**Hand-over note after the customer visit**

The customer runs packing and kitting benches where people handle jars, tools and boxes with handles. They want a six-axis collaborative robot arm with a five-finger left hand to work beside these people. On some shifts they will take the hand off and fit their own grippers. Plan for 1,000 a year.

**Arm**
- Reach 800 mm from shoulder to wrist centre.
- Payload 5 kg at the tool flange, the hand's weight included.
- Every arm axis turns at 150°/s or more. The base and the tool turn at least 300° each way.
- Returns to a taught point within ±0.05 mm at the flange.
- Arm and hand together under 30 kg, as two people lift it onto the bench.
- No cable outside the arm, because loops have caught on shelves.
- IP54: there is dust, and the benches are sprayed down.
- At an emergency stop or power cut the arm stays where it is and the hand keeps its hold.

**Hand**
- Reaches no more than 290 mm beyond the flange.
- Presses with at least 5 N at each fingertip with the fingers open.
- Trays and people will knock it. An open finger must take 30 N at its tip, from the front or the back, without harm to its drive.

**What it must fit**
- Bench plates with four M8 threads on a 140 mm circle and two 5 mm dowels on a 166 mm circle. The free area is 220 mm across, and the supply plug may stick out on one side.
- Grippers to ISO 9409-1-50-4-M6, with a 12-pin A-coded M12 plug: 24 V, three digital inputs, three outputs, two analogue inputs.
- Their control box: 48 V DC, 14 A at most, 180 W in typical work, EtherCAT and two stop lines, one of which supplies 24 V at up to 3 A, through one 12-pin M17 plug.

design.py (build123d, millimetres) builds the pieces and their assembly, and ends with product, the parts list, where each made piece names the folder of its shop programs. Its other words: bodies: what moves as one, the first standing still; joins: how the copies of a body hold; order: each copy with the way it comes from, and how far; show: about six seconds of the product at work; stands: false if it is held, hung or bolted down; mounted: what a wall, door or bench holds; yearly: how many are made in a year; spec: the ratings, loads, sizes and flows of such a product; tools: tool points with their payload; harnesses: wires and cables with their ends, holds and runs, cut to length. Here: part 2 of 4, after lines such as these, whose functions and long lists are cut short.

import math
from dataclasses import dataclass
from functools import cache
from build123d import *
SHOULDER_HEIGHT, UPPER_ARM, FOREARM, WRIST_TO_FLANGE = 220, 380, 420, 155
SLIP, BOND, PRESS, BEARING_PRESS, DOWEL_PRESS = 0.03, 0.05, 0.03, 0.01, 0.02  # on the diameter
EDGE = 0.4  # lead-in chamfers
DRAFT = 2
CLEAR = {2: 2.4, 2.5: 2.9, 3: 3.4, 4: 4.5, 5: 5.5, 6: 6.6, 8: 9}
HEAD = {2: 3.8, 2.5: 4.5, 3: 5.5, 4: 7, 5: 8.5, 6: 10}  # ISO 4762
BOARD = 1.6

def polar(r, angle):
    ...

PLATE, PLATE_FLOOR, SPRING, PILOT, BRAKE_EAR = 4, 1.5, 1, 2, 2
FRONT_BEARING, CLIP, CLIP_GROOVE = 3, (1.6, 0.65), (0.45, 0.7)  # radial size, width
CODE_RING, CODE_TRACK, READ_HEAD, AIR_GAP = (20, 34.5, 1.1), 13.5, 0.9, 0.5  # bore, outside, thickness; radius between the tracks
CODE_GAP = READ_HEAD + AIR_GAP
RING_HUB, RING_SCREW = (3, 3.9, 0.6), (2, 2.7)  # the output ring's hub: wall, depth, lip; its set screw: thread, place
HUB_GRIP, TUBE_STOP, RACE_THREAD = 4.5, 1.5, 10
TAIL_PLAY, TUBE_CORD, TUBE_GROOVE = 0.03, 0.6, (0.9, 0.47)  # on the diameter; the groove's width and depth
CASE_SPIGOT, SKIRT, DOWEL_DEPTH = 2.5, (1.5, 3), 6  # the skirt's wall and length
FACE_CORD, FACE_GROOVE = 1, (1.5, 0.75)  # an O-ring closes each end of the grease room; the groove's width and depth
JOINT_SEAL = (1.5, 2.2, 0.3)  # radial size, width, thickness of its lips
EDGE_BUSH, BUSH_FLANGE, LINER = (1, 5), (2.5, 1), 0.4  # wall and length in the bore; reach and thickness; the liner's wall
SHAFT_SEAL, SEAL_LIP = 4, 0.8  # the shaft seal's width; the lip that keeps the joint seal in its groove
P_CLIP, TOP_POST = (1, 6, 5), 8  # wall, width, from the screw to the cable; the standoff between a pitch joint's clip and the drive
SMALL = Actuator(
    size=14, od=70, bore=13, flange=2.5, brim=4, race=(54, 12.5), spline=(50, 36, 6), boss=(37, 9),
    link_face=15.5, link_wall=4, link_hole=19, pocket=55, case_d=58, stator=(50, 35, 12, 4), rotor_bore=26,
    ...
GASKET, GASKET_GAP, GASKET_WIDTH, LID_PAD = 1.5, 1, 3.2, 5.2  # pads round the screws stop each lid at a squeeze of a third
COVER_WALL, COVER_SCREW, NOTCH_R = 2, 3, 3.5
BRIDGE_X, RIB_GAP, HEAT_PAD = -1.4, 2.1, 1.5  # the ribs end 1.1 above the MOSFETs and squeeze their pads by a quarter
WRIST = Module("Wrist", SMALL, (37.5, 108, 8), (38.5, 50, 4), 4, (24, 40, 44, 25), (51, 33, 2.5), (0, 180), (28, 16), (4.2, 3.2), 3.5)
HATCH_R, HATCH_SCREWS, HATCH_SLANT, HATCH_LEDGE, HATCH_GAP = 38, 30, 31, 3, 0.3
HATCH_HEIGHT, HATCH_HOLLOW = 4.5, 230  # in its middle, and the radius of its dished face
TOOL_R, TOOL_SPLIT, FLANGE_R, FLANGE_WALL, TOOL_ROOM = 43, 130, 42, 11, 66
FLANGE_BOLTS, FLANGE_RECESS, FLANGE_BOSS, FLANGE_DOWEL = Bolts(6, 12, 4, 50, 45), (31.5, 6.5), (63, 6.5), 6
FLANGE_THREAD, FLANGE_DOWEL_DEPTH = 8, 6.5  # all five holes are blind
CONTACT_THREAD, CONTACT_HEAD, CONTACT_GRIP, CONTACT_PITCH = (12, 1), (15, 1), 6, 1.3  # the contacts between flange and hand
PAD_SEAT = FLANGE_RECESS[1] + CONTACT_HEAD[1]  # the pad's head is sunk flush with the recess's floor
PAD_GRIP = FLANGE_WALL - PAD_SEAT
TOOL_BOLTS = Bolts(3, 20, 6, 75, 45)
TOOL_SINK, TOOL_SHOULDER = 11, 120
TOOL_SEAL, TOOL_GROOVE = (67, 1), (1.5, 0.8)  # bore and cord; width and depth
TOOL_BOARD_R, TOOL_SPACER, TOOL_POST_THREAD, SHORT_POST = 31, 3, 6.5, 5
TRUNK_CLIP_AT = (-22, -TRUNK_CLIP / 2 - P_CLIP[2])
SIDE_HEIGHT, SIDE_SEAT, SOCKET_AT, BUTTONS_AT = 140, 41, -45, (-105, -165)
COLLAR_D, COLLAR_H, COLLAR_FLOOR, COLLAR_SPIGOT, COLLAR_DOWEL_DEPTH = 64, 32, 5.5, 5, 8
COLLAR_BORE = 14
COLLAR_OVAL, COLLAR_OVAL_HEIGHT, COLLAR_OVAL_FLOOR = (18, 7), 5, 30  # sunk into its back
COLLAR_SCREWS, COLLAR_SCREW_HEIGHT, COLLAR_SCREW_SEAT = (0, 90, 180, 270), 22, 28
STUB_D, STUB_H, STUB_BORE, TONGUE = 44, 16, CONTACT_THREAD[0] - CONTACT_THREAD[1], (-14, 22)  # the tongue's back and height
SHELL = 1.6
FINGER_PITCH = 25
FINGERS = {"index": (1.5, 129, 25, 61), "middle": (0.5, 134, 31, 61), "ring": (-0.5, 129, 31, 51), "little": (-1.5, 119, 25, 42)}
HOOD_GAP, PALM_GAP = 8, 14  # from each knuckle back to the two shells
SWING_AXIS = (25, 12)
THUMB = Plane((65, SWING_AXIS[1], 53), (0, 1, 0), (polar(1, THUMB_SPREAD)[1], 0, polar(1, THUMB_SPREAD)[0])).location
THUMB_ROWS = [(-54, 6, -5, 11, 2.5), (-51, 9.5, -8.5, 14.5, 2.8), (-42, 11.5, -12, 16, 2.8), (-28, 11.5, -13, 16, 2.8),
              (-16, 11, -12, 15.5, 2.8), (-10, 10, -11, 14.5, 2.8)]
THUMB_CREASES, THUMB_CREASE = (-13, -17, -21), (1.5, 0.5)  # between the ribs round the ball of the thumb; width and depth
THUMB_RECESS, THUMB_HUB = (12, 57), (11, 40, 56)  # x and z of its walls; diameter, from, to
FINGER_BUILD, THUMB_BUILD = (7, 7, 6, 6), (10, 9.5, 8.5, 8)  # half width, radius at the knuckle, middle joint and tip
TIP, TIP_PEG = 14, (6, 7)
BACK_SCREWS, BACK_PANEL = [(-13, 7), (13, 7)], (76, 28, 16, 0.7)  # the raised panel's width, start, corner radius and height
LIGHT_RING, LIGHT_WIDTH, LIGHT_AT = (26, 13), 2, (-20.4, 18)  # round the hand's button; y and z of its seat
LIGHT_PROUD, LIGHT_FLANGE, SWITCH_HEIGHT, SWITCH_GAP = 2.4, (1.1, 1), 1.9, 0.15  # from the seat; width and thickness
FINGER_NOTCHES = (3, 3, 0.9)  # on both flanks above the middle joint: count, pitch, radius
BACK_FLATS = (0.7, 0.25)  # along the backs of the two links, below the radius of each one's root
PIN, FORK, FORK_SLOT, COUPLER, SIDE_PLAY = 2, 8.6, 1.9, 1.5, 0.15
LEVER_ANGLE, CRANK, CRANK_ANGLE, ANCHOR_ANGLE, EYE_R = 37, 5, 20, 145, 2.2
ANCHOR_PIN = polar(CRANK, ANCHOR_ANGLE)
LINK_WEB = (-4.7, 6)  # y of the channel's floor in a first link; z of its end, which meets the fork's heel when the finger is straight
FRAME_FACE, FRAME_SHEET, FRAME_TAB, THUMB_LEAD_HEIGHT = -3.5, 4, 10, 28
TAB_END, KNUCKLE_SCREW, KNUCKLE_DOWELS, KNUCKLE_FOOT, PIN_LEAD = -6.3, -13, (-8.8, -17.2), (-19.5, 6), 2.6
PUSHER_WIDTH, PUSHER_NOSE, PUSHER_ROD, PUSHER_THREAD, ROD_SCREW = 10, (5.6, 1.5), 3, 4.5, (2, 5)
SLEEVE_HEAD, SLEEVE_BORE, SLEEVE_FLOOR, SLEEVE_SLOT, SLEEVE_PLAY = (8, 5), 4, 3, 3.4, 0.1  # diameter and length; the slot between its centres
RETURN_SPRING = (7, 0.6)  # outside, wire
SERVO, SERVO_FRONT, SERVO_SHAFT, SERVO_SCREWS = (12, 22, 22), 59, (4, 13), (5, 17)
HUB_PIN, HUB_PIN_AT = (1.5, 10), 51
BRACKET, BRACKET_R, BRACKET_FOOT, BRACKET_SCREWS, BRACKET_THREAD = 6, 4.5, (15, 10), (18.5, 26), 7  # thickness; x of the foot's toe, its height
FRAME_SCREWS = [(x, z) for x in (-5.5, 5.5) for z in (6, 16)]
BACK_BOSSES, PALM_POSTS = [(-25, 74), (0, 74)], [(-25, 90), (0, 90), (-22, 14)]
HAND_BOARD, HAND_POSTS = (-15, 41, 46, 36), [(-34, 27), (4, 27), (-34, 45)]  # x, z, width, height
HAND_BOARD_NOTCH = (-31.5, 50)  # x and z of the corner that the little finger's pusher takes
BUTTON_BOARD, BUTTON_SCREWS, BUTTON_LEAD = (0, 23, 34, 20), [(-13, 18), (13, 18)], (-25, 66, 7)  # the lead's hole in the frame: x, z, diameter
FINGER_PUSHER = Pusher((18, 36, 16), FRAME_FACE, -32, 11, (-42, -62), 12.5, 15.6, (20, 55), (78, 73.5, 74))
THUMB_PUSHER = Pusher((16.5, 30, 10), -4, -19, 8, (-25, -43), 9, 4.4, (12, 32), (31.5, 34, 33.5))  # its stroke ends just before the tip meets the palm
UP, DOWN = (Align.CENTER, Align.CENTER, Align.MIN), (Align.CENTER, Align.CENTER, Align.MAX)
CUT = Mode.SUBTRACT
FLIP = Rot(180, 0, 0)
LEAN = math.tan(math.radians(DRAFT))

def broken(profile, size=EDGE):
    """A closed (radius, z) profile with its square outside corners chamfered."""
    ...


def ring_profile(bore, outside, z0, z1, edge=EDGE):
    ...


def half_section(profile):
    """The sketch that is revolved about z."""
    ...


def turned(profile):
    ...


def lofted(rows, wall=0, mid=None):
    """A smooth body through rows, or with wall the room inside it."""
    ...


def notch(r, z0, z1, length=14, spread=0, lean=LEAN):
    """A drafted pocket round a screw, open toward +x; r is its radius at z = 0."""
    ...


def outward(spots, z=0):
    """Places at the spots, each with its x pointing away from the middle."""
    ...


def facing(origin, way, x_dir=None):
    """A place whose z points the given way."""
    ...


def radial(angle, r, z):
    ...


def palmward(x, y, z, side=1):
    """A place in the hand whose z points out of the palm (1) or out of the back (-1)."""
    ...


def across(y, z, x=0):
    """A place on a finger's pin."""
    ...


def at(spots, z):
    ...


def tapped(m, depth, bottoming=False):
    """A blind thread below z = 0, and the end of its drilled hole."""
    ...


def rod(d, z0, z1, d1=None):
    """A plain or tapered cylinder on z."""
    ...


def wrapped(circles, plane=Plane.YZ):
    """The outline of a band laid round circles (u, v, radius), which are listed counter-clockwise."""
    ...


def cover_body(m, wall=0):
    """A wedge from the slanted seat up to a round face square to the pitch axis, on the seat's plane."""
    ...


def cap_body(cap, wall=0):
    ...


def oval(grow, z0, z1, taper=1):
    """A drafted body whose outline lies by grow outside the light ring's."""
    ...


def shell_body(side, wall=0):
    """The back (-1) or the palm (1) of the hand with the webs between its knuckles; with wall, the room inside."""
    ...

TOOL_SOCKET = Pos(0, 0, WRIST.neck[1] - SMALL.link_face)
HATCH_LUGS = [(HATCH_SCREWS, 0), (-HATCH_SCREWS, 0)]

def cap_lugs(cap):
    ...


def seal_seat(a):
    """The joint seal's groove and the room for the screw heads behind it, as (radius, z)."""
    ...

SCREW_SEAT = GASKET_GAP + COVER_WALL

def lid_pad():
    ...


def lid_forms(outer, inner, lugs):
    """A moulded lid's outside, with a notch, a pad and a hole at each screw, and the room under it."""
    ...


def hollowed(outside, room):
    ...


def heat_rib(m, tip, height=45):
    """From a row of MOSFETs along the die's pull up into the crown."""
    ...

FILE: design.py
def cover_forms(m):
    """The cover is its drive's heat sink: about 5 K/W from the MOSFETs to the air outside, which keeps the shoulder's board near 70 C at its rated 9.5 W."""
    outside, hollow = lid_forms(cover_body(m), cover_body(m, COVER_WALL), m.lugs)
    return outside, hollowed(hollow, [heat_rib(m, tip) for tip in m.ribs])


def make_heat_pad(m):
    """Drawn at its free thickness."""
    with BuildPart() as pad:
        Box(6 * m.fets[0], m.fets[1], HEAT_PAD, align=DOWN)
    return pad.part


def cap_forms(cap):
    return lid_forms(cap_body(cap), cap_body(cap, COVER_WALL), cap_lugs(cap))


def make_cover(m):
    return hollowed(*cover_forms(m))


def make_cap(cap):
    return hollowed(*cap_forms(cap))


def hatch_forms():
    forms = []
    for wall in (0, COVER_WALL):
        with BuildPart() as form:
            with Locations((0, 0, GASKET_GAP)):
                Cone(HATCH_R - wall, HATCH_R - wall - 10 * LEAN, 10, align=UP)
            with Locations(across(0, HATCH_HEIGHT + HATCH_HOLLOW)):  # dished like the forearm's flank
                Cylinder(HATCH_HOLLOW + wall, 100, mode=CUT)
            with Locations(outward(HATCH_LUGS)):
                if wall:
                    add(notch(NOTCH_R + 1.5, -1, 10), mode=CUT)
                else:
                    add(lid_pad())
                    add([rod(CLEAR[COVER_SCREW], -1, 10), rod(2 * NOTCH_R - 0.6, SCREW_SEAT, 10, 2 * NOTCH_R)], mode=CUT)
        forms.append(form.part)
    return forms


def make_hatch():
    return hollowed(*hatch_forms())


def bright_ring_profile(m, barrel):
    r, _, width = barrel
    return ring_profile(m.actuator.od + 2 * BOND, 2 * r, 0, width, 0.3)


def make_roll_ring(m):
    return turned(bright_ring_profile(m, m.neck))


def make_pitch_ring(m):
    return turned(bright_ring_profile(m, m.head))


# ---------------------------------------------------------------- the actuators' made pieces


def motor_case_profile(a):
    """The nose reaches into the flexspline with the front bearing and the shaft seal; the stator is bonded in behind."""
    _, bore, outside, width = a.bearing
    web, neck, stator_r = FRONT_BEARING + width, a.seal_d / 2 - 1, (a.stator[0] + BOND) / 2
    nose, spigot, pilot = web + 1.5 + SHAFT_SEAL, (a.race[0] + 2 - SLIP) / 2, (a.case_d - SLIP) / 2
    return broken([(neck, web), (outside / 2, web), (outside / 2, 1), (stator_r - 1, 1), (stator_r - 1, a.stack_front),
                   (stator_r, a.stack_front), (stator_r, a.case_rear), (pilot, a.case_rear), (pilot, 0), (a.od / 2, 0),
                   (a.od / 2, a.flange), (spigot, a.flange), (spigot, a.flange + CASE_SPIGOT), (outside / 2 + 2.5, a.flange + CASE_SPIGOT),
                   (outside / 2 + 2.5, nose), (a.seal_d / 2, nose), (a.seal_d / 2, nose - SHAFT_SEAL),
                   (neck, nose - SHAFT_SEAL)], 0.3)


def bore_groove(a):
    """For the clip behind the front bearing: diameter of the seat and of the groove, from, to."""
    return a.bearing[2], a.bearing[2] + 2 * CLIP_GROOVE[0], FRONT_BEARING - CLIP_GROOVE[1], FRONT_BEARING


def shaft_groove(a):
    """The same for the clip before it."""
    front = FRONT_BEARING + a.bearing[3]
    return a.bearing[1], a.bearing[1] - 2 * CLIP_GROOVE[0], front, front + CLIP_GROOVE[1]


def groove_circle(ring):
    """The middle of the face groove for an O-ring of that bore, which lies toward the groove's outer wall."""
    return ring + FACE_CORD - 0.2


def face_groove(ring):
    (width, depth), d = FACE_GROOVE, groove_circle(ring)
    return turned(ring_profile(d - width, d + width, -depth, 0, 0))


def plate_thread(a):
    return a.plate_bolts.length - PLATE + 1


def make_motor_case(a):
    with BuildPart() as case:
        revolve(half_section(motor_case_profile(a)), Axis.Z)
        add([rod(*bore_groove(a)[1:]), Pos(0, 0, a.flange) * face_groove(a.case_seal)], mode=CUT)
        with Locations(at(a.flange_bolts.spots(), a.flange)):
            Hole(CLEAR[a.flange_bolts.m] / 2, a.flange)
        with Locations([place * FLIP for place in at(a.plate_bolts.spots(), a.case_rear)]):
            add(tapped(a.plate_bolts.m, plate_thread(a)), mode=CUT)
    return case.part


def rear_plate_profile(a):
    _, bore, outside, width = a.bearing
    spigot, hub = a.stator[0] / 2, a.rear_bearing + width
    return broken([(bore / 2 + 1.5, a.plate_rear), (a.case_d / 2 - 0.1, a.plate_rear), (a.case_d / 2 - 0.1, a.case_rear), (spigot, a.case_rear),
                   (spigot, a.case_rear + 1.5), (outside / 2 + 2.5, a.case_rear + 1.5), (outside / 2 + 2.5, hub), (outside / 2, hub),
                   (outside / 2, a.plate_rear + PLATE_FLOOR), (bore / 2 + 1.5, a.plate_rear + PLATE_FLOOR)], 0.3)


def make_rear_plate(a):
    with BuildPart() as plate:
        revolve(half_section(rear_plate_profile(a)), Axis.Z)
        with Locations(at(a.plate_bolts.spots(), a.case_rear)):
            Hole(a.plate_bolts.m / 2 + 0.1)
        with Locations(at(a.posts.spots(), a.case_rear)):
            Hole(a.posts.m / 2)
        with Locations((a.lead_r, 0)):  # the motor's leads pass here
            add(notch(a.leads[2], a.plate_rear - 1, a.case_rear + 1.6, lean=0), mode=CUT)
    return plate.part


def rotor_shaft_profile(a):
    """From the front: wave generator, seal and bearing, magnet ring, bearing, brake hub and encoder hub."""
    _, bore, _, width = a.bearing
    end, seat, shoulder, hub = (a.journal + PRESS) / 2, (bore + BEARING_PRESS) / 2, bore / 2 + 1.2, (a.rotor_bore - BOND) / 2
    front, cam, inner = a.spline_front - 2, a.race_front - 3, a.tube_d / 2 + 0.5
    return broken([(inner, front), (inner, a.shaft_rear), (end, a.shaft_rear), (end, a.plate_rear - 1), (seat, a.plate_rear - 1), (seat, a.rear_bearing + width),
                   (shoulder, a.rear_bearing + width), (shoulder, a.stack_rear - 1), (hub, a.stack_rear - 1), (hub, a.stack_front + 1),
                   (hub + 1.5, a.stack_front + 1), (hub + 1.5, a.stack_front + 3), (shoulder, a.stack_front + 3), (shoulder, FRONT_BEARING),
                   (seat, FRONT_BEARING), (seat, cam), (end, cam), (end, front)], 0.25)


def make_rotor_shaft(a):
    seat, root, z0, z1 = shaft_groove(a)
    with BuildPart() as shaft:
        revolve(half_section(rotor_shaft_profile(a)), Axis.Z)
        revolve(half_section(ring_profile(root, seat + 1, z0, z1, 0)), Axis.Z, mode=CUT)
    return shaft.part


def encoder_hub_profile(a):
    """On the rotor's end: it holds the tail bearing and centres the motor's code ring. A puller takes it off by its rim."""
    bore, seat, pilot = a.journal / 2, (a.tail[2] - BEARING_PRESS) / 2, (CODE_RING[1] + BOND) / 2
    face, shoulder = a.encoder + CODE_GAP + CODE_RING[2], a.tail_bearing + a.tail[3]
    return broken([(bore, a.hub_front), (bore, shoulder), (seat, shoulder), (seat, face), (pilot, face), (pilot, face - 0.7), (pilot + 1, face - 0.7),
                   (pilot + 1, face + 2), (a.hub_r, face + 2), (a.hub_r, a.hub_front)], 0.3)


def make_encoder_hub(a):
    return turned(encoder_hub_profile(a))


def flange_rim(a):
    return a.spline_bolts.m


def output_flange_profile(a):
    hole, pilot, boss = (a.tube_d - PRESS) / 2, (a.spline[0] + SLIP) / 2, (a.boss[0] - SLIP) / 2
    z, rim, skirt = a.spline_front, a.spline_front + flange_rim(a), a.spline[0] / 2 + SKIRT[0]
    return broken([(hole, z), (pilot, z), (pilot, z - SKIRT[1]), (skirt, z - SKIRT[1]), (skirt, rim),
                   (boss, rim), (boss, a.output), (a.bore / 2, a.output), (a.bore / 2, a.output - TUBE_STOP), (hole, a.output - TUBE_STOP)])


def make_output_flange(a):
    """The link's threads and the dowel's hole are blind, so that the grease room stays shut."""
    with BuildPart() as flange:
        revolve(half_section(output_flange_profile(a)), Axis.Z)
        add(Pos(0, 0, a.spline_front) * FLIP * face_groove(a.output_seal), mode=CUT)
        with Locations(at(a.spline_bolts.spots(), a.output)):
            Hole(CLEAR[a.spline_bolts.m] / 2)
        with Locations(at(a.link_bolts.spots(), a.output)):
            add(tapped(a.link_bolts.m, a.link_thread, bottoming=True), mode=CUT)
        with Locations(at([a.dowel_at], a.output)):
            add(rod(a.dowel - DOWEL_PRESS, -DOWEL_DEPTH - 1, 0), mode=CUT)
    return flange.part


def tube_seats(a):
    """The ground diameters, each with its two ends: the sliding one, and the one that is pressed into the output flange."""
    step = a.spline_front
    return [(a.tube_d - TAIL_PLAY, a.tail_bearing - 0.3 if a.tube_end_d < a.tube_d else a.tube_rear, step), (a.tube_d + BEARING_PRESS, step, a.output - TUBE_STOP)]


def output_tube_profile(a):
    """Pressed into the output flange up to its shoulder. It shields the cables from the spinning bore, and carries the output's code ring."""
    (slide, start, step), (seat, _, front) = tube_seats(a)
    tail = [(a.tube_end_d / 2, a.tube_rear), (a.tube_end_d / 2, start)] * (start > a.tube_rear)
    return broken([(a.bore / 2, a.tube_rear), *tail, (slide / 2, start), (slide / 2, step - 1), (seat / 2, step), (seat / 2, front), (a.bore / 2, front)], 0.25)


def tube_groove(a):
    """Under the tail bearing: diameter of the seat and of the groove, from, to."""
    (width, depth), seat = TUBE_GROOVE, a.tube_d - TAIL_PLAY
    return seat, seat - 2 * depth, a.tail_middle - width / 2, a.tail_middle + width / 2


def make_output_tube(a):
    seat, root, z0, z1 = tube_groove(a)
    with BuildPart() as tube:
        revolve(half_section(output_tube_profile(a)), Axis.Z)
        revolve(half_section(ring_profile(root, seat + 1, z0, z1, 0)), Axis.Z, mode=CUT)
    return tube.part


def board_outline(r, holes, gaps, bore=0):
    """A round circuit board. Each gap in its edge: direction, distance from the middle, width."""
    with BuildSketch() as outline:
        Circle(r)
        for angle, reach, width in gaps:
            with Locations(Rot(0, 0, angle) * Pos(reach + r, 0)):
                RectangleRounded(2 * r, width, 2, mode=CUT)
        if bore:
            Circle(bore / 2, mode=CUT)
        with Locations(holes):
            Circle(1.6, mode=CUT)
    return outline.sketch


def encoder_outline(a):
    return board_outline(a.board_r, a.posts.spots(), [(-6, max(a.lead_r - 4, CODE_RING[1] / 2 + 2), 17)], a.tube_end_d + 1)


def drive_outline(m):
    return board_outline(m.board[0], m.actuator.posts.spots(), [(0, m.actuator.lead_r - 5, 20)])


def tool_outline():
    return board_outline(TOOL_BOARD_R, TOOL_POST_SPOTS, [(SOCKET_AT, 17, 16)] + [(angle, 22, 11) for angle in BUTTONS_AT], 8)


def bare_board(outline):
    with BuildPart() as board:
        extrude(outline, BOARD)
    return board.part


def make_encoder_board(a):
    return bare_board(encoder_outline(a))


def make_drive_board(m):
    return bare_board(drive_outline(m))


def make_tool_board():
    return bare_board(tool_outline())


# ---------------------------------------------------------------- the actuators' bought units


def drilled_ring(profile, bolts, d):
    with BuildPart() as ring:
        revolve(half_section(profile), Axis.Z)
        with Locations(at(bolts.spots(), profile[0][1])):
            Hole(d / 2)
    return ring.part


def make_flexspline(a):
    brim, top, cup, end = a.race[0] / 2 + 1, a.flange + a.brim, a.spline[1] / 2 - 0.1, a.spline_front - 2
    return drilled_ring([(brim + 0.3, a.flange), (a.od / 2, a.flange), (a.od / 2, top), (brim, top), (brim, top - 0.5), (cup, top - 0.5), (cup, end),
                         (cup - 0.7, end), (cup - 0.7, top - 1.1), (brim, top - 1.1), (brim, a.flange + 0.3)], a.flange_bolts, CLEAR[a.flange_bolts.m])


def raceway(a, gap):
    """The vee in which the crossed rollers run."""
    r, rear, middle = a.race[0] / 2 + gap, a.flange + a.brim, a.race_front - a.race[1] / 2
    return [(r, rear), (r, middle - 2.2), (r + 2.2, middle), (r, middle + 2.2)]


def make_roller_outer(a):
    profile = raceway(a, 0.05) + [(a.race[0] / 2 + 0.05, a.race_front), (a.od / 2 - EDGE, a.race_front), (a.od / 2, a.race_front - 1.1), (a.od / 2, a.flange + a.brim)]
    return drilled_ring(profile, a.flange_bolts, CLEAR[a.flange_bolts.m])


def make_roller_inner(a):
    bore, front = a.spline[1] / 2 + 1, a.race_front + 1
    profile = raceway(a, -0.05) + [(a.race[0] / 2 - 0.05, front), (bore, front), (bore, a.flange + a.brim)]
    with BuildPart() as ring:
        revolve(half_section(profile), Axis.Z)
        with Locations(at(a.spline_bolts.spots(), front)):
            Hole(a.spline_bolts.m / 2, RACE_THREAD)
    return ring.part


def make_circular_spline(a):
    return drilled_ring(ring_profile(a.spline[1], a.spline[0], a.race_front + 1, a.spline_front, 0.3), a.spline_bolts, CLEAR[a.spline_bolts.m])


def make_wave_generator(a):
    bore, r, front, rear = a.journal / 2, a.spline[1] / 2 - 0.9, a.spline_front - 2, a.race_front
    return turned([(bore, rear - 2.8), (bore + 0.2, rear - 3), (bore + 3, rear - 3), (bore + 3, rear), (r, rear), (r, front), (r - 1, front),
                   (r - 1, front - 1), (r - 4, front - 1), (r - 4, front), (bore, front)])


def make_stator(a):
    outside, inside, stack, _ = a.stator
    with BuildPart() as stator:
        revolve(half_section(ring_profile(inside, outside, a.stack_rear, a.stack_front, 0.3)), Axis.Z)
        with Locations((0, 0, a.stack_rear)), PolarLocations(inside / 2, 18):
            Box(2.4, 1.2, stack, align=UP, mode=CUT)  # slot mouths
    return stator.part


def make_windings(a):
    outside, inside, _, tall = a.stator
    with BuildPart() as windings:
        for z in (a.stack_front, a.stack_rear - tall):
            revolve(half_section(ring_profile(inside + 2.6, outside - 4, z, z + tall, 1)), Axis.Z)
    return windings.part


def make_magnet_rotor(a):
    outside = a.stator[1] - 1.2
    with BuildPart() as rotor:
        revolve(half_section(ring_profile(a.rotor_bore, outside, a.stack_rear - 1, a.stack_front + 1, 0.3)), Axis.Z)
        with Locations((0, 0, a.stack_rear - 1)), PolarLocations(outside / 2, 20):
            Box(4, 0.5, a.stator[2] + 2, align=UP, mode=CUT)  # between the magnets
    return rotor.part


def make_bearing_ring(bearing, outer):
    _, bore, outside, width = bearing
    r, seat, edge = (0.65 * bore + 0.35 * outside) / 2 + 0.03 * outer, (outside if outer else bore) / 2, -0.3 if outer else 0.3
    return turned([(r, 0), (r, width / 2 - 1), (r + 1, width / 2), (r, width / 2 + 1), (r, width),
                   (seat + edge, width), (seat, width - 0.3), (seat, 0.3), (seat + edge, 0)])


def make_wave_spring(a):
    """Drawn 0.2 into the floating bearing, which it presses with about 30 N; free, the washer is 2.5 high."""
    strip, seat, waves = 0.3, a.rear_bearing - SPRING, 3 if a is SMALL else 4
    rise = (SPRING + 0.2 - strip) / 2
    rims = [Edge.make_spline([Vector(*polar(d / 2, angle), seat + rise + polar(rise, waves * angle)[0]) for angle in range(0, 360, 15)], periodic=True, parameters=list(range(25)))
            for d in (a.bearing[2] - 3.5, a.bearing[2] - 0.6)]
    with BuildPart() as spring:
        add(Solid.extrude(Face.make_surface_from_curves(*rims), (0, 0, strip)))
    return spring.part


def make_shaft_seal(a):
    lip, r, z = a.bearing[1] / 2, a.seal_d / 2, FRONT_BEARING + a.bearing[3] + 1.5
    return turned([(lip + 0.6, z), (r - 0.3, z), (r, z + 0.3), (r, z + SHAFT_SEAL), (r - 1, z + SHAFT_SEAL), (r - 1, z + 1), (lip + 1.4, z + 1),
                   (lip + 1, z + 3.4), (lip, z + 3)])


def make_clip(seat, root, z0, z1):
    """A flat wire ring that lies in its groove, against the bearing."""
    sizes = (root - 2 * CLIP[0], root, z1 - CLIP[1], z1) if root > seat else (root, root + 2 * CLIP[0], z0, z0 + CLIP[1])
    with BuildPart() as clip:
        revolve(half_section(ring_profile(*sizes, 0)), Axis.Z)
        Box(seat, 4, 40, align=(Align.MIN, Align.CENTER, Align.CENTER), mode=CUT)
    return clip.part


def make_brake_body(a):
    """Mounting flange with three ears, armature and coil; the disc lies in the gap between flange and armature."""
    r, z, bore = a.brake[0] / 2, a.plate_rear, a.hub_r + 0.5
    with BuildPart() as body:
        revolve(half_section([(bore, z), (r, z), (r, z - a.brake[1]), (bore, z - a.brake[1]), (bore, z - 4.1), (r - 2, z - 4.1),
                              (r - 2, z - 1.9), (bore, z - 1.9)]), Axis.Z)
        with BuildSketch(Plane.XY.offset(z)):
            with Locations(outward(a.posts.spots())):
                Circle(3.5)
                Rectangle(5.5, 7, align=(Align.MAX, Align.CENTER))
                Circle(1.6, mode=CUT)
        extrude(amount=-BRAKE_EAR)
    return body.part


def make_brake_disc(a):
    r, z, bore = a.brake[0] / 2 - 2.6, a.plate_rear, a.journal / 2
    return turned([(bore, z - 1.2), (bore + 0.2, z - 1), (bore + 2, z - 1), (bore + 2, z - 2), (r, z - 2), (r, z - 4), (bore + 2, z - 4),
                   (bore + 2, a.hub_front), (bore, a.hub_front)])


def make_motor_code_ring(a):
    bore, outside, thick = CODE_RING
    return turned(ring_profile(bore, outside, a.encoder + CODE_GAP, a.encoder + CODE_GAP + thick, 0.2))


def ring_screw_seat(a):
    return radial(0, a.tube_end_d / 2 + RING_HUB[0], a.output_ring - RING_SCREW[1])


def make_output_code_ring(a):
    """The lip of its hub stops on the tube's end."""
    bore, hub, r, z, end = (a.tube_end_d + SLIP) / 2, a.tube_end_d / 2 + RING_HUB[0], CODE_RING[1] / 2, a.output_ring, a.tube_rear - RING_HUB[2]
    with BuildPart() as ring:
        revolve(half_section(broken([(bore, z), (r, z), (r, z - 1.5), (hub, z - 1.5), (hub, end), (a.bore / 2, end), (a.bore / 2, a.tube_rear),
                                     (bore, a.tube_rear)], 0.25)), Axis.Z)
        add(ring_screw_seat(a) * rod(RING_SCREW[0], -RING_HUB[0] - 1, 1), mode=CUT)
    return ring.part


def make_joint_seal(a):
    """It runs dry on the bearing's ground ring, with a drag of 0.5 N m at the shoulder and 0.2 N m at the wrist."""
    (size, width, lip), heel = JOINT_SEAL, a.seal_groove[2]
    inner = [(0.2, heel), (0, heel - width + 0.6), (0, heel - width + 0.3), (0.15, heel - width), (0.15 + lip, heel - width), (0.2 + lip, heel - 0.7)]
    return turned([(a.od / 2 + r, z) for r, z in inner] + [(a.od / 2 + size - r, z) for r, z in reversed(inner)])


def make_edge_bush(a):
    """Pushed into each mouth of the bore: the wires bend over its rounded lip and touch no steel."""
    (wall, length), (reach, thick), r = EDGE_BUSH, BUSH_FLANGE, a.bore / 2
    with BuildPart() as bush:
        revolve(half_section([(r - wall, thick), (r - wall, -length), (r - EDGE, -length), (r, 1 - length), (r, 0), (r + reach, 0), (r + reach, thick)]), Axis.Z)
        fillet(bush.edges().filter_by(GeomType.CIRCLE).group_by(Axis.Z)[-1].sort_by(SortBy.RADIUS)[0], wall + thick)
    return bush.part


def bore_mouths(a):
    return a.tube_rear - RING_HUB[2], a.output


def make_bore_liner(a):
    """It lies between the two bushes."""
    (rear, front), d = bore_mouths(a), a.bore - BOND
    return turned(ring_profile(d - 2 * LINER, d, rear + EDGE_BUSH[1], front - EDGE_BUSH[1], 0))


def make_o_ring(bore, cord):
    with BuildPart() as seal:
        Torus((bore + cord) / 2, cord / 2)
    return seal.part


# ---------------------------------------------------------------- tool end

CEILING = WRIST_TO_FLANGE - FLANGE_WALL
TOOL_POST_SPOTS = [polar(26, angle) for angle in (24, 110, 160)]
PORT_WALL = SIDE_SEAT - TOOL_ROOM / 2 + 1
FLANGE_DOWEL_AT = polar(FLANGE_BOLTS.circle / 2, -90)
COLLAR_OVAL_SEAT = radial(-90, COLLAR_OVAL_FLOOR, COLLAR_OVAL_HEIGHT)


def tool_housing_profile():
    a, z = SMALL, TOOL_SOCKET.position.Z
    (room_d, room_z), face = a.head_room, z + a.link_face
    clear, spigot = a.spline[0] / 2 + 3, (TOOL_ROOM - SLIP) / 2
    return broken([(a.link_hole / 2, z + a.output), (a.boss[0] / 2, z + a.output), (a.boss[0] / 2, z + a.output - PILOT), (clear, z + a.output - PILOT),
                   (clear, z + room_z), (room_d / 2, z + room_z), (room_d / 2, face),
                   (WRIST.neck[0] + 0.5, face), (TOOL_R, TOOL_SHOULDER), (TOOL_R, TOOL_SPLIT), (spigot, TOOL_SPLIT), (spigot, z + a.link_back),
                   (a.link_hole / 2, z + a.link_back)])


def tool_shoulder_radius():
    rise, run = TOOL_R - WRIST.neck[0] - 0.5, TOOL_SHOULDER - WRIST.neck[1]
    return (rise**2 + run**2) / (2 * rise)


def tool_thread():
    return TOOL_BOLTS.length - (WRIST_TO_FLANGE - TOOL_SINK - TOOL_SPLIT) + 1


def make_tool_housing():
    start, end = (WRIST.neck[0] + 0.5, WRIST.neck[1]), (TOOL_R, TOOL_SHOULDER)
    with BuildPart() as housing:
        revolve(half_section(tool_housing_profile()), Axis.Z)
        with BuildSketch(Plane.XZ):  # the rounded shoulder
            with BuildLine():
                RadiusArc(start, end, -tool_shoulder_radius())
                Line(end, start)
            make_face()
        revolve(axis=Axis.Z)
        revolve(half_section([(r, TOOL_SOCKET.position.Z + z) for r, z in seal_seat(SMALL)[:4]]), Axis.Z, mode=CUT)
        for spots, d in ((SMALL.link_bolts.spots(), CLEAR[SMALL.link_bolts.m]), ([SMALL.dowel_at], SMALL.dowel + SLIP), ([TRUNK_CLIP_AT], 3)):
            with Locations(at(spots, TOOL_SPLIT)):
                Hole(d / 2)
        groove = ring_profile(sum(TOOL_SEAL) - TOOL_GROOVE[0], sum(TOOL_SEAL) + TOOL_GROOVE[0], TOOL_SPLIT - TOOL_GROOVE[1], TOOL_SPLIT, 0)
        revolve(half_section(groove), Axis.Z, mode=CUT)
        with Locations(at(TOOL_BOLTS.spots(), TOOL_SPLIT)):
            add(tapped(TOOL_BOLTS.m, tool_thread()), mode=CUT)
    return housing.part


def tool_flange_profile():
    recess_r, floor = FLANGE_RECESS[0] / 2, WRIST_TO_FLANGE - FLANGE_RECESS[1]
    boss_r, brim = FLANGE_BOSS[0] / 2, WRIST_TO_FLANGE - FLANGE_BOSS[1]
    pad_r, seat = CONTACT_HEAD[0] / 2 + 0.25, WRIST_TO_FLANGE - PAD_SEAT
    return broken([(STUB_BORE / 2, CEILING), (TOOL_ROOM / 2, CEILING), (TOOL_ROOM / 2, TOOL_SPLIT), (FLANGE_R, TOOL_SPLIT), (FLANGE_R, brim - 1), (FLANGE_R - 1, brim),
                   (boss_r, brim), (boss_r, WRIST_TO_FLANGE), (recess_r, WRIST_TO_FLANGE), (recess_r, floor), (pad_r, floor), (pad_r, seat), (STUB_BORE / 2, seat)])


# Each port in the flange's side: place, thread, pitch, spot face
SIDE_PORTS = [(radial(SOCKET_AT, SIDE_SEAT, SIDE_HEIGHT), 12, 1, 16)] + [(radial(angle, SIDE_SEAT, SIDE_HEIGHT), 8, 0.75, 11) for angle in BUTTONS_AT]


def make_tool_flange():
    with BuildPart() as flange:
        revolve(half_section(tool_flange_profile()), Axis.Z)
        add(rod(CONTACT_THREAD[0], CEILING, WRIST_TO_FLANGE), mode=CUT)
        with Locations(at(FLANGE_BOLTS.spots(), WRIST_TO_FLANGE)):
            add(tapped(FLANGE_BOLTS.m, FLANGE_THREAD, bottoming=True), mode=CUT)
        with Locations(at([FLANGE_DOWEL_AT], WRIST_TO_FLANGE)):
            add(rod(FLANGE_DOWEL, -FLANGE_DOWEL_DEPTH, 0), mode=CUT)
        with Locations(at(TOOL_BOLTS.spots(), WRIST_TO_FLANGE)):
            CounterBoreHole(CLEAR[TOOL_BOLTS.m] / 2, 3, TOOL_SINK)
        with Locations([place * FLIP for place in at(TOOL_POST_SPOTS, CEILING)]):
            add(tapped(3, TOOL_POST_THREAD), mode=CUT)
        for place, thread, pitch, spot in SIDE_PORTS:
            add([place * rod(thread, -PORT_WALL - 2.5 * pitch, 1), place * rod(thread - pitch, -PORT_WALL - 3 * pitch, 1), place * rod(spot, 0, 3)], mode=CUT)
    return flange.part


def make_panel_socket(thread, collar, nose, contacts, reach=14):
    """A round socket that screws into a wall; its terminals end 9 behind the seat. The contacts lie on one circle"""
    with BuildPart() as socket:
        revolve(half_section([(0, -9), (thread / 2 - 1.5, -9), (thread / 2 - 1.5, -7), (thread / 2, -7), (thread / 2, 0), (collar / 2, 0), (collar / 2, 2),
                              (nose / 2, 3), (nose / 2, reach), (nose / 2 - 1, reach), (nose / 2 - 1, 4), (nose / 2 - 2, 4),
                              (nose / 2 - 2, reach - 1), (0, reach - 1)]), Axis.Z)
        with Locations((0, 0, reach - 1)), PolarLocations(nose / 2 - 3, contacts):
            Hole(nose / 30, 5)
    return socket.part


def make_socket_cap():
    return turned([(5.85, 8.5), (6.4, 8), (8.5, 8), (8.5, 15), (7.5, 16), (0, 16), (0, 14), (5.85, 14)])


def make_button():
    return turned([(0, -9), (3, -9), (3, -7), (4, -7), (4, 0), (5.2, 0), (5.2, 1), (4.6, 1.6), (3.4, 1.6), (3.4, 1.2), (3.1, 1.2), (3.1, 2), (0, 2)])


def collar_profile():
    """On the flange's face; the spigot enters its recess."""
    spigot, seat = (FLANGE_RECESS[0] - SLIP) / 2, COLLAR_H - STUB_H
    return broken([(COLLAR_BORE / 2, -COLLAR_SPIGOT), (spigot, -COLLAR_SPIGOT), (spigot, 0), (COLLAR_D / 2, 0), (COLLAR_D / 2, COLLAR_H),
                   (STUB_D / 2, COLLAR_H), (STUB_D / 2, seat), (COLLAR_BORE / 2, seat)])


def make_contact_pad():
    """It closes the floor of the flange's recess."""
    r, (head, tall) = CONTACT_THREAD[0] / 2, CONTACT_HEAD
    return turned([(0, -PAD_GRIP), (r - EDGE, -PAD_GRIP), (r, EDGE - PAD_GRIP), (r, 0), (head / 2, 0), (head / 2, tall), (0, tall)])


def make_contact_plug():
    """It stands out of the wrist stub, and its five spring pins land on the rings as the hand is seated. They are drawn pressed in by 1;
    the one that reports the hand has half that travel, so it closes last and opens first."""
    r, nose, tips = CONTACT_THREAD[0] / 2, COLLAR_BORE / 2 - 0.25, STUB_H - COLLAR_H - FLANGE_RECESS[1]
    with BuildPart() as plug:
        revolve(half_section([(0, tips + 1), (nose - 1, tips + 1), (nose, tips + 2), (nose, 0), (r, 0), (r, CONTACT_GRIP - EDGE),
                              (r - EDGE, CONTACT_GRIP), (0, CONTACT_GRIP)]), Axis.Z)
        with Locations(at([polar(CONTACT_PITCH * k, 144 * k) for k in range(len(HAND_PINS))], tips)):
            Cylinder(0.45, 1, align=UP)
    return plug.part


def make_trunk_clip(bore):
    """A P-clip about its screw."""
    wall, width, reach = *P_CLIP[:2], P_CLIP[2] + bore / 2
    with BuildPart() as clip:
        with BuildSketch(Plane.YZ):
            with Locations((reach, 0)):
                Rectangle(reach + 3.5, 2 * wall, align=(Align.MAX, Align.MIN))
            with Locations((reach, bore / 2 + wall)):
                Circle(bore / 2 + wall)
                Circle(bore / 2, mode=CUT)
        extrude(amount=width / 2, both=True)
        Hole(1.6)
    return clip.part


def make_hand_collar():
    with BuildPart() as collar:
        revolve(half_section(collar_profile()), Axis.Z)
        with Locations(at(FLANGE_BOLTS.spots(), COLLAR_H)):
            CounterBoreHole(CLEAR[FLANGE_BOLTS.m] / 2, 5.5, COLLAR_H - COLLAR_FLOOR)
        with Locations(FLANGE_DOWEL_AT):
            add(rod(FLANGE_DOWEL - DOWEL_PRESS, -1, COLLAR_DOWEL_DEPTH), mode=CUT)
        with Locations([radial(angle, COLLAR_SCREW_SEAT, COLLAR_SCREW_HEIGHT) for angle in COLLAR_SCREWS]):
            add([rod(CLEAR[3], -8, 1), rod(6, 0, 6)], mode=CUT)
        with BuildSketch(Plane(COLLAR_OVAL_SEAT)):
            SlotOverall(*COLLAR_OVAL, rotation=90)
        extrude(amount=COLLAR_D / 2, mode=CUT)
    return collar.part


# ---------------------------------------------------------------- the hand

FRAME_BACK = FRAME_FACE - FRAME_SHEET
TIGHT, FREE = PIN - DOWEL_PRESS, PIN + SLIP  # reamed pin holes
KNUCKLES = {name: Pos(place * FINGER_PITCH, 0, knuckle) for name, (place, knuckle, _, _) in FINGERS.items()}
SERVO_AT = Pos(*SWING_AXIS, SERVO_FRONT)
HUB_AT = THUMB.inverse() * Pos(*SWING_AXIS, 0)  # the swing axis in the thumb's frame
HUB_PIN_SEAT = HUB_AT * palmward(0, THUMB_HUB[0] / 2, HUB_PIN_AT)
BRACKET_AT = Pos(0, 0, THUMB_HUB[1] - SIDE_PLAY - BRACKET)
BRACKET_SPOTS = [(x, BRACKET_AT.position.Z + BRACKET / 2) for x in BRACKET_SCREWS]
LIGHT_SEAT, BUTTON_BOARD_AT = palmward(0, *LIGHT_AT, -1), palmward(BUTTON_BOARD[0], TONGUE[0], BUTTON_BOARD[1], -1)
STUB_SCREWS, STUB_THREAD = [radial(angle, STUB_D / 2, COLLAR_SCREW_HEIGHT - COLLAR_H) for angle in COLLAR_SCREWS], 7.5

PAD_FACE, POST_TOP = PUSHER_WIDTH / 2 + 0.1, FRAME_FACE + SHORT_POST


def stub_profile():
    return ring_profile(STUB_BORE, STUB_D - SLIP, -STUB_H, TONGUE[1])


def make_wrist_stub():
    """It sits in the collar; the palm frame and the back shell screw to its tongue."""
    with BuildPart() as stub:
        revolve(half_section(stub_profile()), Axis.Z)
        with Locations((0, FRAME_BACK + STUB_D / 2), (0, TONGUE[0] - STUB_D / 2)):
            Box(STUB_D + 2, STUB_D, TONGUE[1], align=UP, mode=CUT)
        with Locations([palmward(x, FRAME_BACK, z) for x, z in FRAME_SCREWS + BACK_SCREWS]):
            Hole(1.5, 10)
        with Locations([palmward(x, FRAME_BACK, z) for x, z in BUTTON_SCREWS]):
            Hole(1, 10)
        add(rod(CONTACT_THREAD[0], -STUB_H, CONTACT_GRIP + 2 - STUB_H), mode=CUT)
        with Locations(STUB_SCREWS):
            add(tapped(3, STUB_THREAD), mode=CUT)
    return stub.part


def frame_holes():
    """Plain holes, threads and dowel holes of the palm frame, as (x, z, diameter)."""
    along = lambda offsets: [(k.position.X, k.position.Z + z) for k in KNUCKLES.values() for z in offsets]
    plain = [(*p, CLEAR[3]) for p in FRAME_SCREWS + BRACKET_SPOTS + along([KNUCKLE_SCREW])] + [BUTTON_LEAD]
    plain += [(*p, CLEAR[2]) for p in along(FINGER_PUSHER.screws) + BACK_BOSSES + [(SWING_AXIS[0], SERVO_FRONT + z) for z in SERVO_SCREWS]]
    return plain, [(*p, 3) for p in PALM_POSTS + HAND_POSTS], [(*p, FREE) for p in along(KNUCKLE_DOWELS)]


def frame_outline():
    """The palm frame lies flat: its y is the hand's z."""
    corners = [(-20, 1), (20, 1), (43, 22), (43, 92)]
    for k in KNUCKLES.values():
        x, end = k.position.X, k.position.Z + TAB_END
        corners += [(x + side * FRAME_TAB / 2, z) for side, z in ((1, 96), (1, end), (-1, end), (-1, 96))]
    with BuildSketch() as outline:
        Polygon(*corners, (-43, 92), (-43, 22), align=None)
        fillet(outline.vertices(), 1.5)
    return outline.sketch


def make_palm_frame():
    plain, threads, dowels = frame_holes()
    with BuildPart() as frame:
        extrude(frame_outline(), FRAME_SHEET)
        for x, z, d in plain + threads + dowels:
            with Locations((x, z)):
                Hole(d / 2)
    return frame.part


def bracket_outline():
    (x, y), (toe, tall) = SWING_AXIS, BRACKET_FOOT
    with BuildSketch() as outline:
        add(wrapped([(toe + 1, FRAME_FACE + 1, 1), (x + BRACKET_R - 1, FRAME_FACE + 1, 1), (x, y, BRACKET_R), (toe + 2, FRAME_FACE + tall - 1, 2)], Plane.XY))
    return outline.sketch


def make_thumb_bracket():
    """Its pin is the thumb's second pivot, so that the servo's shaft carries no overhung load."""
    with BuildPart() as bracket:
        extrude(bracket_outline(), BRACKET)
        with Locations(SWING_AXIS):
            Hole((SERVO_SHAFT[0] - DOWEL_PRESS) / 2)
        with Locations([palmward(x, FRAME_FACE, BRACKET / 2, -1) for x in BRACKET_SCREWS]):
            add(tapped(3, BRACKET_THREAD), mode=CUT)
    return bracket.part


def fork(build=FINGER_BUILD):
    """The two cheeks that carry a knuckle pin and the coupler's anchor. Their heel stops the straight digit, so that it isn't bent back against its servo."""
    back, (floor, end) = BACK_FLATS[0] - build[1] - 0.3, LINK_WEB
    with BuildPart() as cheeks:
        extrude(wrapped([(0, 0, 3.6), (floor + 0.5, end - 0.5, 0.5), (back + 0.5, end - 0.5, 0.5), (back + 2.4, 2, 2.4), (FRAME_FACE + 1.75, -5.5, 1.7)]), FORK / 2, both=True)
        chamfer(cheeks.faces().filter_by(Axis.X).edges(), EDGE / 2)
        with Locations((0, FRAME_FACE, -4)):
            Box(FORK, KNUCKLE_FOOT[1], -4 - KNUCKLE_FOOT[0], align=(Align.CENTER, Align.MIN, Align.MAX))
        add(fork_slot(), mode=CUT)
    return cheeks.part


def fork_slot(length=12):
    return Solid.make_box(FORK_SLOT, 17, length, Plane((-FORK_SLOT / 2, -10, -3)))


def pinned(blank, holes, half=FORK / 2):
    """A cast link with its reamed pin holes, each (y, z, diameter), countersunk on the side from which the pins come."""
    with BuildPart() as link:
        add(blank)
        for y, z, d in holes:
            add(across(y, z) * rod(d, -12, 12), mode=CUT)
            add(across(y, z, half) * rod(PIN_LEAD - 1, -0.5, 0.5, PIN_LEAD + 1), mode=CUT)
    return link.part


FORK_HOLES = [(0, 0, FREE), (*ANCHOR_PIN, TIGHT)]


def make_knuckle():
    with BuildPart() as knuckle:
        add(pinned(fork(), FORK_HOLES))
        with Locations(palmward(0, FRAME_FACE, KNUCKLE_SCREW)):
            Hole(1.5)
        with Locations([palmward(0, FRAME_FACE, z) for z in KNUCKLE_DOWELS]):
            Hole(TIGHT / 2)
    return knuckle.part


@cache
def first_link_forms(length, build, pusher):
    """A waisted channel, open to the palm, with round cheeks at both joints and a flat along its back: its outside and the channel."""
    half, root, joint, _ = build
    gap, deep = FORK + 2 * SIDE_PLAY, max(root + 6, round(2 * pusher.pin[0]))
    rows = [(-root - 1, half - 0.6, 0.2 - root, deep, 3.5), (1.5, half + 0.2, 0.2 - root, deep, 3.5), (length / 2, half - 0.5, 0.45 - root, deep - 1, 3),
            (length - 1.5, half + 0.3, -joint - 1, deep - 3, 3.5), (length + joint + 1, half - 0.6, -joint - 1, deep - 4, 3.5)]
    with BuildPart() as outside:
        add(lofted(rows, mid=0))
        split(bisect_by=Plane.ZX.offset(BACK_FLATS[0] - root), keep=Keep.TOP)
        extrude(wrapped([(0, 0, root), (*pusher.pin, 2.6), (0, length, joint), (1 - root, length / 2, 3)]), half, both=True, mode=Mode.INTERSECT)
        for z, align in ((LINK_WEB[1], DOWN), (length - joint - 0.5, UP)):
            with Locations((0, 0, z)):
                Box(gap, 40, 30, align=align, mode=CUT)
    return outside.part, Solid.make_box(gap, 30, length, Plane((-gap / 2, LINK_WEB[0], 0)))


def first_link_holes(length, pusher):
    return [(0, 0, TIGHT), (*pusher.pin, TIGHT), (0, length, TIGHT)]


def make_first_link(length, build=FINGER_BUILD, pusher=FINGER_PUSHER):
    return pinned(hollowed(*first_link_forms(length, build, pusher)), first_link_holes(length, pusher), build[0])


@cache
def second_link_forms(length, build, curl):
    """A tapered shank on a slotted root, with a peg for the tip: its outside and the slot."""
    half, _, joint, tip = build
    start, end = joint + 0.5, length - TIP
    rows = [(start, half - 0.3, -joint - 0.2, joint + 0.2, 2.8), ((start + end) / 2, (half + tip) / 2 - 0.1, -joint - 0.1, joint + 0.1, 2.4),
            (end, tip - 0.3, 0.3 - tip, tip - 0.3, 2)]
    with BuildPart() as outside:
        add(lofted(rows, mid=0))
        if build is FINGER_BUILD:
            split(bisect_by=Plane.ZX.offset(BACK_FLATS[1] - joint), keep=Keep.TOP)
            count, pitch, r = FINGER_NOTCHES
            with Locations([palmward(side * (half - 0.3), 0, start + pitch * (k + 1)) for side in (1, -1) for k in range(count)]):
                Cylinder(r, 20, mode=CUT)
        with BuildSketch(Plane.YZ):
            Circle(joint - 0.3)
            Rectangle(2 * joint - 2, start + 1, align=(Align.CENTER, Align.MIN))
            y, z = polar(CRANK, CRANK_ANGLE + curl)
            with Locations((y, z - EYE_R)):  # the coupler's lug
                RectangleRounded(2 * EYE_R, start + 1 + EYE_R - z, EYE_R - 0.2, align=(Align.CENTER, Align.MIN))
        extrude(amount=FORK / 2, both=True)
        add(rod(TIP_PEG[0], end - 1, end + TIP_PEG[1]))
    return outside.part, Solid.make_box(FORK_SLOT, 20, 20, Plane((-FORK_SLOT / 2, -3.5, 6.4 - 20)))


def second_link_holes(curl):
    return [(0, 0, FREE), (*polar(CRANK, CRANK_ANGLE + curl), TIGHT)]


def make_second_link(length, build=FINGER_BUILD, curl=0):
    return pinned(hollowed(*second_link_forms(length, build, curl)), second_link_holes(curl))


def tip_forms(build):
    r = build[3]
    with BuildPart() as outside:
        Cone(r, r - 0.3, TIP, align=UP)
        fillet(outside.edges().sort_by(Axis.Z)[-1], r - 1)
    return outside.part, rod(TIP_PEG[0] + 0.1, 0, TIP_PEG[1] + 2)


def make_tip(build=FINGER_BUILD):
    return hollowed(*tip_forms(build))


def coupler_span(length):
    """From the anchor on the knuckle to the pin in the second link, as (y, z): it crosses the first link."""
    y, z = polar(CRANK, CRANK_ANGLE)
    return y - ANCHOR_PIN[0], length + z - ANCHOR_PIN[1]


def coupler_outline(length):
    span = math.hypot(*coupler_span(length))
    with BuildSketch() as outline:
        Rectangle(span, 2.4, align=(Align.MIN, Align.CENTER))
        with Locations((0, 0), (span, 0)):
            Circle(EYE_R)
    return outline.sketch


def make_coupler(length):
    with BuildPart() as coupler:
        extrude(coupler_outline(length), COUPLER)
        with Locations((0, 0), (math.hypot(*coupler_span(length)), 0)):
            Hole(FREE / 2)
    return coupler.part


@cache
def thumb_ball():
    with BuildPart() as creases:
        with Locations([(0, 0, z) for z in THUMB_CREASES]):
            Box(40, 40, THUMB_CREASE[0])
        add(lofted(THUMB_ROWS, THUMB_CREASE[1]), mode=CUT)
    return hollowed(lofted(THUMB_ROWS), creases.part)


@cache
def thumb_base_forms():
    """The ball of the thumb with its fork and the arm to the swing hub, and the pocket for its pusher."""
    (d, z0, z1), p, way = THUMB_HUB, THUMB_PUSHER, RETURN_SPRING[0] + 0.8
    root = [(HUB_AT * Pos(x, 0, z)).position for x, z in ((d / 2 - 0.3, z0 + 0.5), (0, z0 + 0.5), (0, z1 - 0.5))]
    with BuildPart() as outside:
        add(thumb_ball())
        split(bisect_by=Plane.YZ.offset(PAD_FACE), keep=Keep.BOTTOM)
        add([fork(THUMB_BUILD), HUB_AT * rod(d, z0, z1)])
        with BuildSketch(Plane.YZ):
            Polygon((12, -36), *((p.Y, p.Z) for p in root), (11, -13), align=None)
        extrude(amount=3, both=True)
    with BuildPart() as pocket:
        with Locations((-PAD_FACE, p.seat, p.front + 0.1)):
            Box(12, p.size[0] + 0.2, p.size[1] + 0.2, align=(Align.MIN, Align.MIN, Align.MAX))
        with Locations((-way / 2, p.axis, p.front)):  # for the sleeve and its spring
            Box(11, way, 12, align=(Align.MIN, Align.CENTER, Align.MIN))
        with Locations((-2.5, *p.lead[1:])):  # for the lead
            Box(9, 12, 5, align=(Align.MIN, Align.CENTER, Align.CENTER))
    return outside.part, pocket.part


THUMB_SCREWS = [palmward(*seat, -1) for seat in THUMB_PUSHER.screw_seats]


def make_thumb_base():
    with BuildPart() as base:
        add(pinned(hollowed(*thumb_base_forms()), FORK_HOLES))
        add([HUB_AT * rod(SERVO_SHAFT[0] + SLIP, THUMB_HUB[1] - 4, THUMB_HUB[2] + 1), HUB_PIN_SEAT * rod(HUB_PIN[0], -THUMB_HUB[0] - 1, 1)], mode=CUT)
        with Locations(THUMB_SCREWS):
            add([rod(CLEAR[2], -4, 1), rod(HEAD[2] + 0.4, 0, 8)], mode=CUT)
    return base.part


def make_thumb_pad():
    """It closes the pocket, on the palm side."""
    with BuildPart() as pad:
        add(thumb_ball())
        split(bisect_by=Plane.YZ.offset(PAD_FACE), keep=Keep.TOP)
    return pad.part


@cache
def shell_forms(side):
    """The outside of the back (-1) or palm (1) shell with its screw wells, and the room inside with the bosses."""
    wells, floor = (PALM_POSTS, POST_TOP) if side > 0 else (BACK_SCREWS, TONGUE[0])
    forms = []
    for wall in (0, SHELL):
        with BuildPart() as form:
            add(shell_body(side, wall))
            with Locations([palmward(x, floor, z, side) for x, z in wells]):
                if wall:
                    add(rod(6.4 + 2 * wall, 0, 30, 7.6 + 2 * wall), mode=CUT)
                else:
                    add([rod(6.4, 2, 30, 7.6), rod(CLEAR[3], 0, 3)], mode=CUT)
            if side > 0:  # the thumb swings in this corner
                for y in (-2, 30):
                    with BuildSketch(Plane(palmward(THUMB_RECESS[0] + 40, y, THUMB_RECESS[1] - 40))):
                        RectangleRounded(80 + 2 * (wall + y * LEAN / 2), 80 + 2 * (wall + y * LEAN / 2), 4 + wall)
                loft(mode=CUT)
                if wall:  # gaps for the swing shaft and the thumb's lead
                    add(facing((*SWING_AXIS, THUMB_RECESS[1]), (0, 0, 1), (0, -1, 0)) * notch(3, -1, 3, 16, DRAFT, 0))
                    add(facing((THUMB_RECESS[0], 8, THUMB_LEAD_HEIGHT), (-1, 0, 0), (0, -1, 0)) * notch(3, -1, 3, 12, DRAFT, 0))
            elif wall:
                with Locations([palmward(x, FRAME_BACK, z, side) for x, z in BACK_BOSSES]):
                    add(turned([(0.9, 0), (2.3, 0), (2.6, 16), (0, 16), (0, 8), (0.8, 8)]), mode=CUT)
            if not wall:  # the ends: at the wrist and behind each knuckle
                with Locations(Rot(side, 0, 0)):
                    Box(100, 80, 10, align=DOWN, mode=CUT)
                for k in KNUCKLES.values():
                    with Locations(k * Location((0, 0, -PALM_GAP if side > 0 else -HOOD_GAP), (-3 * side, 0, 0))):
                        Box(FINGER_PITCH, 60, 40, align=UP, mode=CUT)
            if side < 0:  # the light ring's seat inside, and its window
                add(LIGHT_SEAT * (oval(LIGHT_FLANGE[0] + 0.3, 0, 4, -1) if wall else oval(0.1, -1, 4, -1)), mode=CUT)
        forms.append(form.part)
    return forms


def make_back_shell():
    return hollowed(*shell_forms(-1))


def make_palm_shell():
    return hollowed(*shell_forms(1))


HAND_BOARD_AT = palmward(HAND_BOARD[0], POST_TOP, HAND_BOARD[1])


def hand_outline():
    x0, z0, width, height = HAND_BOARD
    with BuildSketch() as outline:
        Rectangle(width, height)
        with Locations((HAND_BOARD_NOTCH[0] - x0, z0 - HAND_BOARD_NOTCH[1])):
            Rectangle(width, height, align=Align.MAX, mode=CUT)
        fillet(outline.vertices(), 2)
        with Locations([(x - x0, z0 - z) for x, z in HAND_POSTS]):
            Circle(1.6, mode=CUT)
    return outline.sketch


def make_hand_board():
    return bare_board(hand_outline())


def light_ring_forms():
    """It is bonded in from inside, leads the light out and guides the button: its outside and its window."""
    with BuildPart() as outside:
        add([oval(0, 0, LIGHT_PROUD), oval(LIGHT_FLANGE[0], -LIGHT_FLANGE[1], 0)])
    return outside.part, oval(-LIGHT_WIDTH, -LIGHT_FLANGE[1], LIGHT_PROUD)


def make_light_ring():
    return hollowed(*light_ring_forms())


def make_hand_button():
    """It is trapped between the light ring, over its brim, and the switch under its stem."""
    brim = -LIGHT_FLANGE[1]
    with BuildPart() as button:
        add([oval(-LIGHT_WIDTH - 0.2, brim, LIGHT_PROUD), oval(-LIGHT_WIDTH / 2, brim - 1, brim)])
        add(rod(3.8, LIGHT_AT[0] - TONGUE[0] + BOARD + SWITCH_HEIGHT + SWITCH_GAP, brim - 1, 4))
    return button.part


def button_outline():
    x0, z0, width, height = BUTTON_BOARD
    with BuildSketch() as outline:
        RectangleRounded(width, height, 2)
        with Locations([(x - x0, z - z0) for x, z in BUTTON_SCREWS]):
            Circle(1.1, mode=CUT)
    return outline.sketch


def make_button_board():
    return bare_board(button_outline())


def make_pusher_case(p):
    """A micro linear servo: motor, gears and lead screw side by side. Its nose centres the return spring."""
    with BuildPart() as case:
        with Locations((0, p.seat, p.front)):
            Box(PUSHER_WIDTH, *p.size[:2], align=(Align.CENTER, Align.MIN, Align.MAX))
        fillet(case.edges().filter_by(Axis.Z), 2)
        with Locations((0, p.axis, p.front)):
            add(rod(PUSHER_NOSE[0], 0, PUSHER_NOSE[1]))
            add(rod(PUSHER_ROD + 2 * SLIP, -p.size[2] - 10, PUSHER_NOSE[1]), mode=CUT)
        with Locations([palmward(0, p.seat, z, -1) for z in p.screws]):
            Hole(1, PUSHER_THREAD)
    return case.part


def make_pusher_rod(p):
    """Its end is tapped for the screw whose head pulls the sleeve."""
    with BuildPart() as pusher:
        add(rod(PUSHER_ROD, p.front - 10, p.rod_end))
        with Locations((0, 0, p.rod_end)):
            Hole(ROD_SCREW[0] / 2, ROD_SCREW[1] + 1)
    return pusher.part


def sleeve_profile(p):
    guide, shank, head, bore, front = (PUSHER_ROD + SLEEVE_PLAY) / 2, PUSHER_NOSE[0] / 2, SLEEVE_HEAD[0] / 2, SLEEVE_BORE / 2, p.shoulder + SLEEVE_HEAD[1]
    return [(guide, p.rod_end), *broken([(guide, p.rod_end), (guide, p.sleeve_rear), (shank, p.sleeve_rear), (shank, p.shoulder), (head, p.shoulder),
                                         (head, front), (bore, front), (bore, p.rod_end)], 0.25)[2:]]


def make_pull_sleeve(p):
    """The lever's pin rises and falls in the slot of its head, which fills the link's fork, so that the pin is not bent."""
    with BuildPart() as sleeve:
        revolve(half_section(sleeve_profile(p)), Axis.Z)
        with BuildSketch(Plane.YZ):
            with Locations((0, p.pin[1])):
                SlotCenterToCenter(SLEEVE_SLOT, PIN + SLEEVE_PLAY)
        extrude(amount=SLEEVE_HEAD[0], both=True, mode=CUT)
    return sleeve.part


def make_return_spring(p):
    """As fitted, between the servo's face and the sleeve's head."""
    outside, wire = RETURN_SPRING
    return turned(ring_profile(outside - 2 * wire, outside, 0, p.shoulder - p.front, 0))


def make_servo_case():
    with BuildPart() as case:
        with Locations((0, FRAME_FACE - SWING_AXIS[1], 0)):
            Box(*SERVO, align=(Align.CENTER, Align.MIN, Align.MIN))
        fillet(case.edges().filter_by(Axis.Z), 2)
        Hole(SERVO_SHAFT[0] / 2 + 0.03, 10)
        with Locations([palmward(0, FRAME_FACE - SWING_AXIS[1], z, -1) for z in SERVO_SCREWS]):
            Hole(1, 4.5)
    return case.part


def make_servo_shaft():
    d, length = SERVO_SHAFT
    with BuildPart() as shaft:
        add(rod(d, -length, 9.9))
        chamfer(shaft.edges().sort_by(Axis.Z)[0], 0.3)
        with Locations(palmward(0, 0, HUB_PIN_AT - SERVO_FRONT)):
            Hole(HUB_PIN[0] / 2)
    return shaft.part
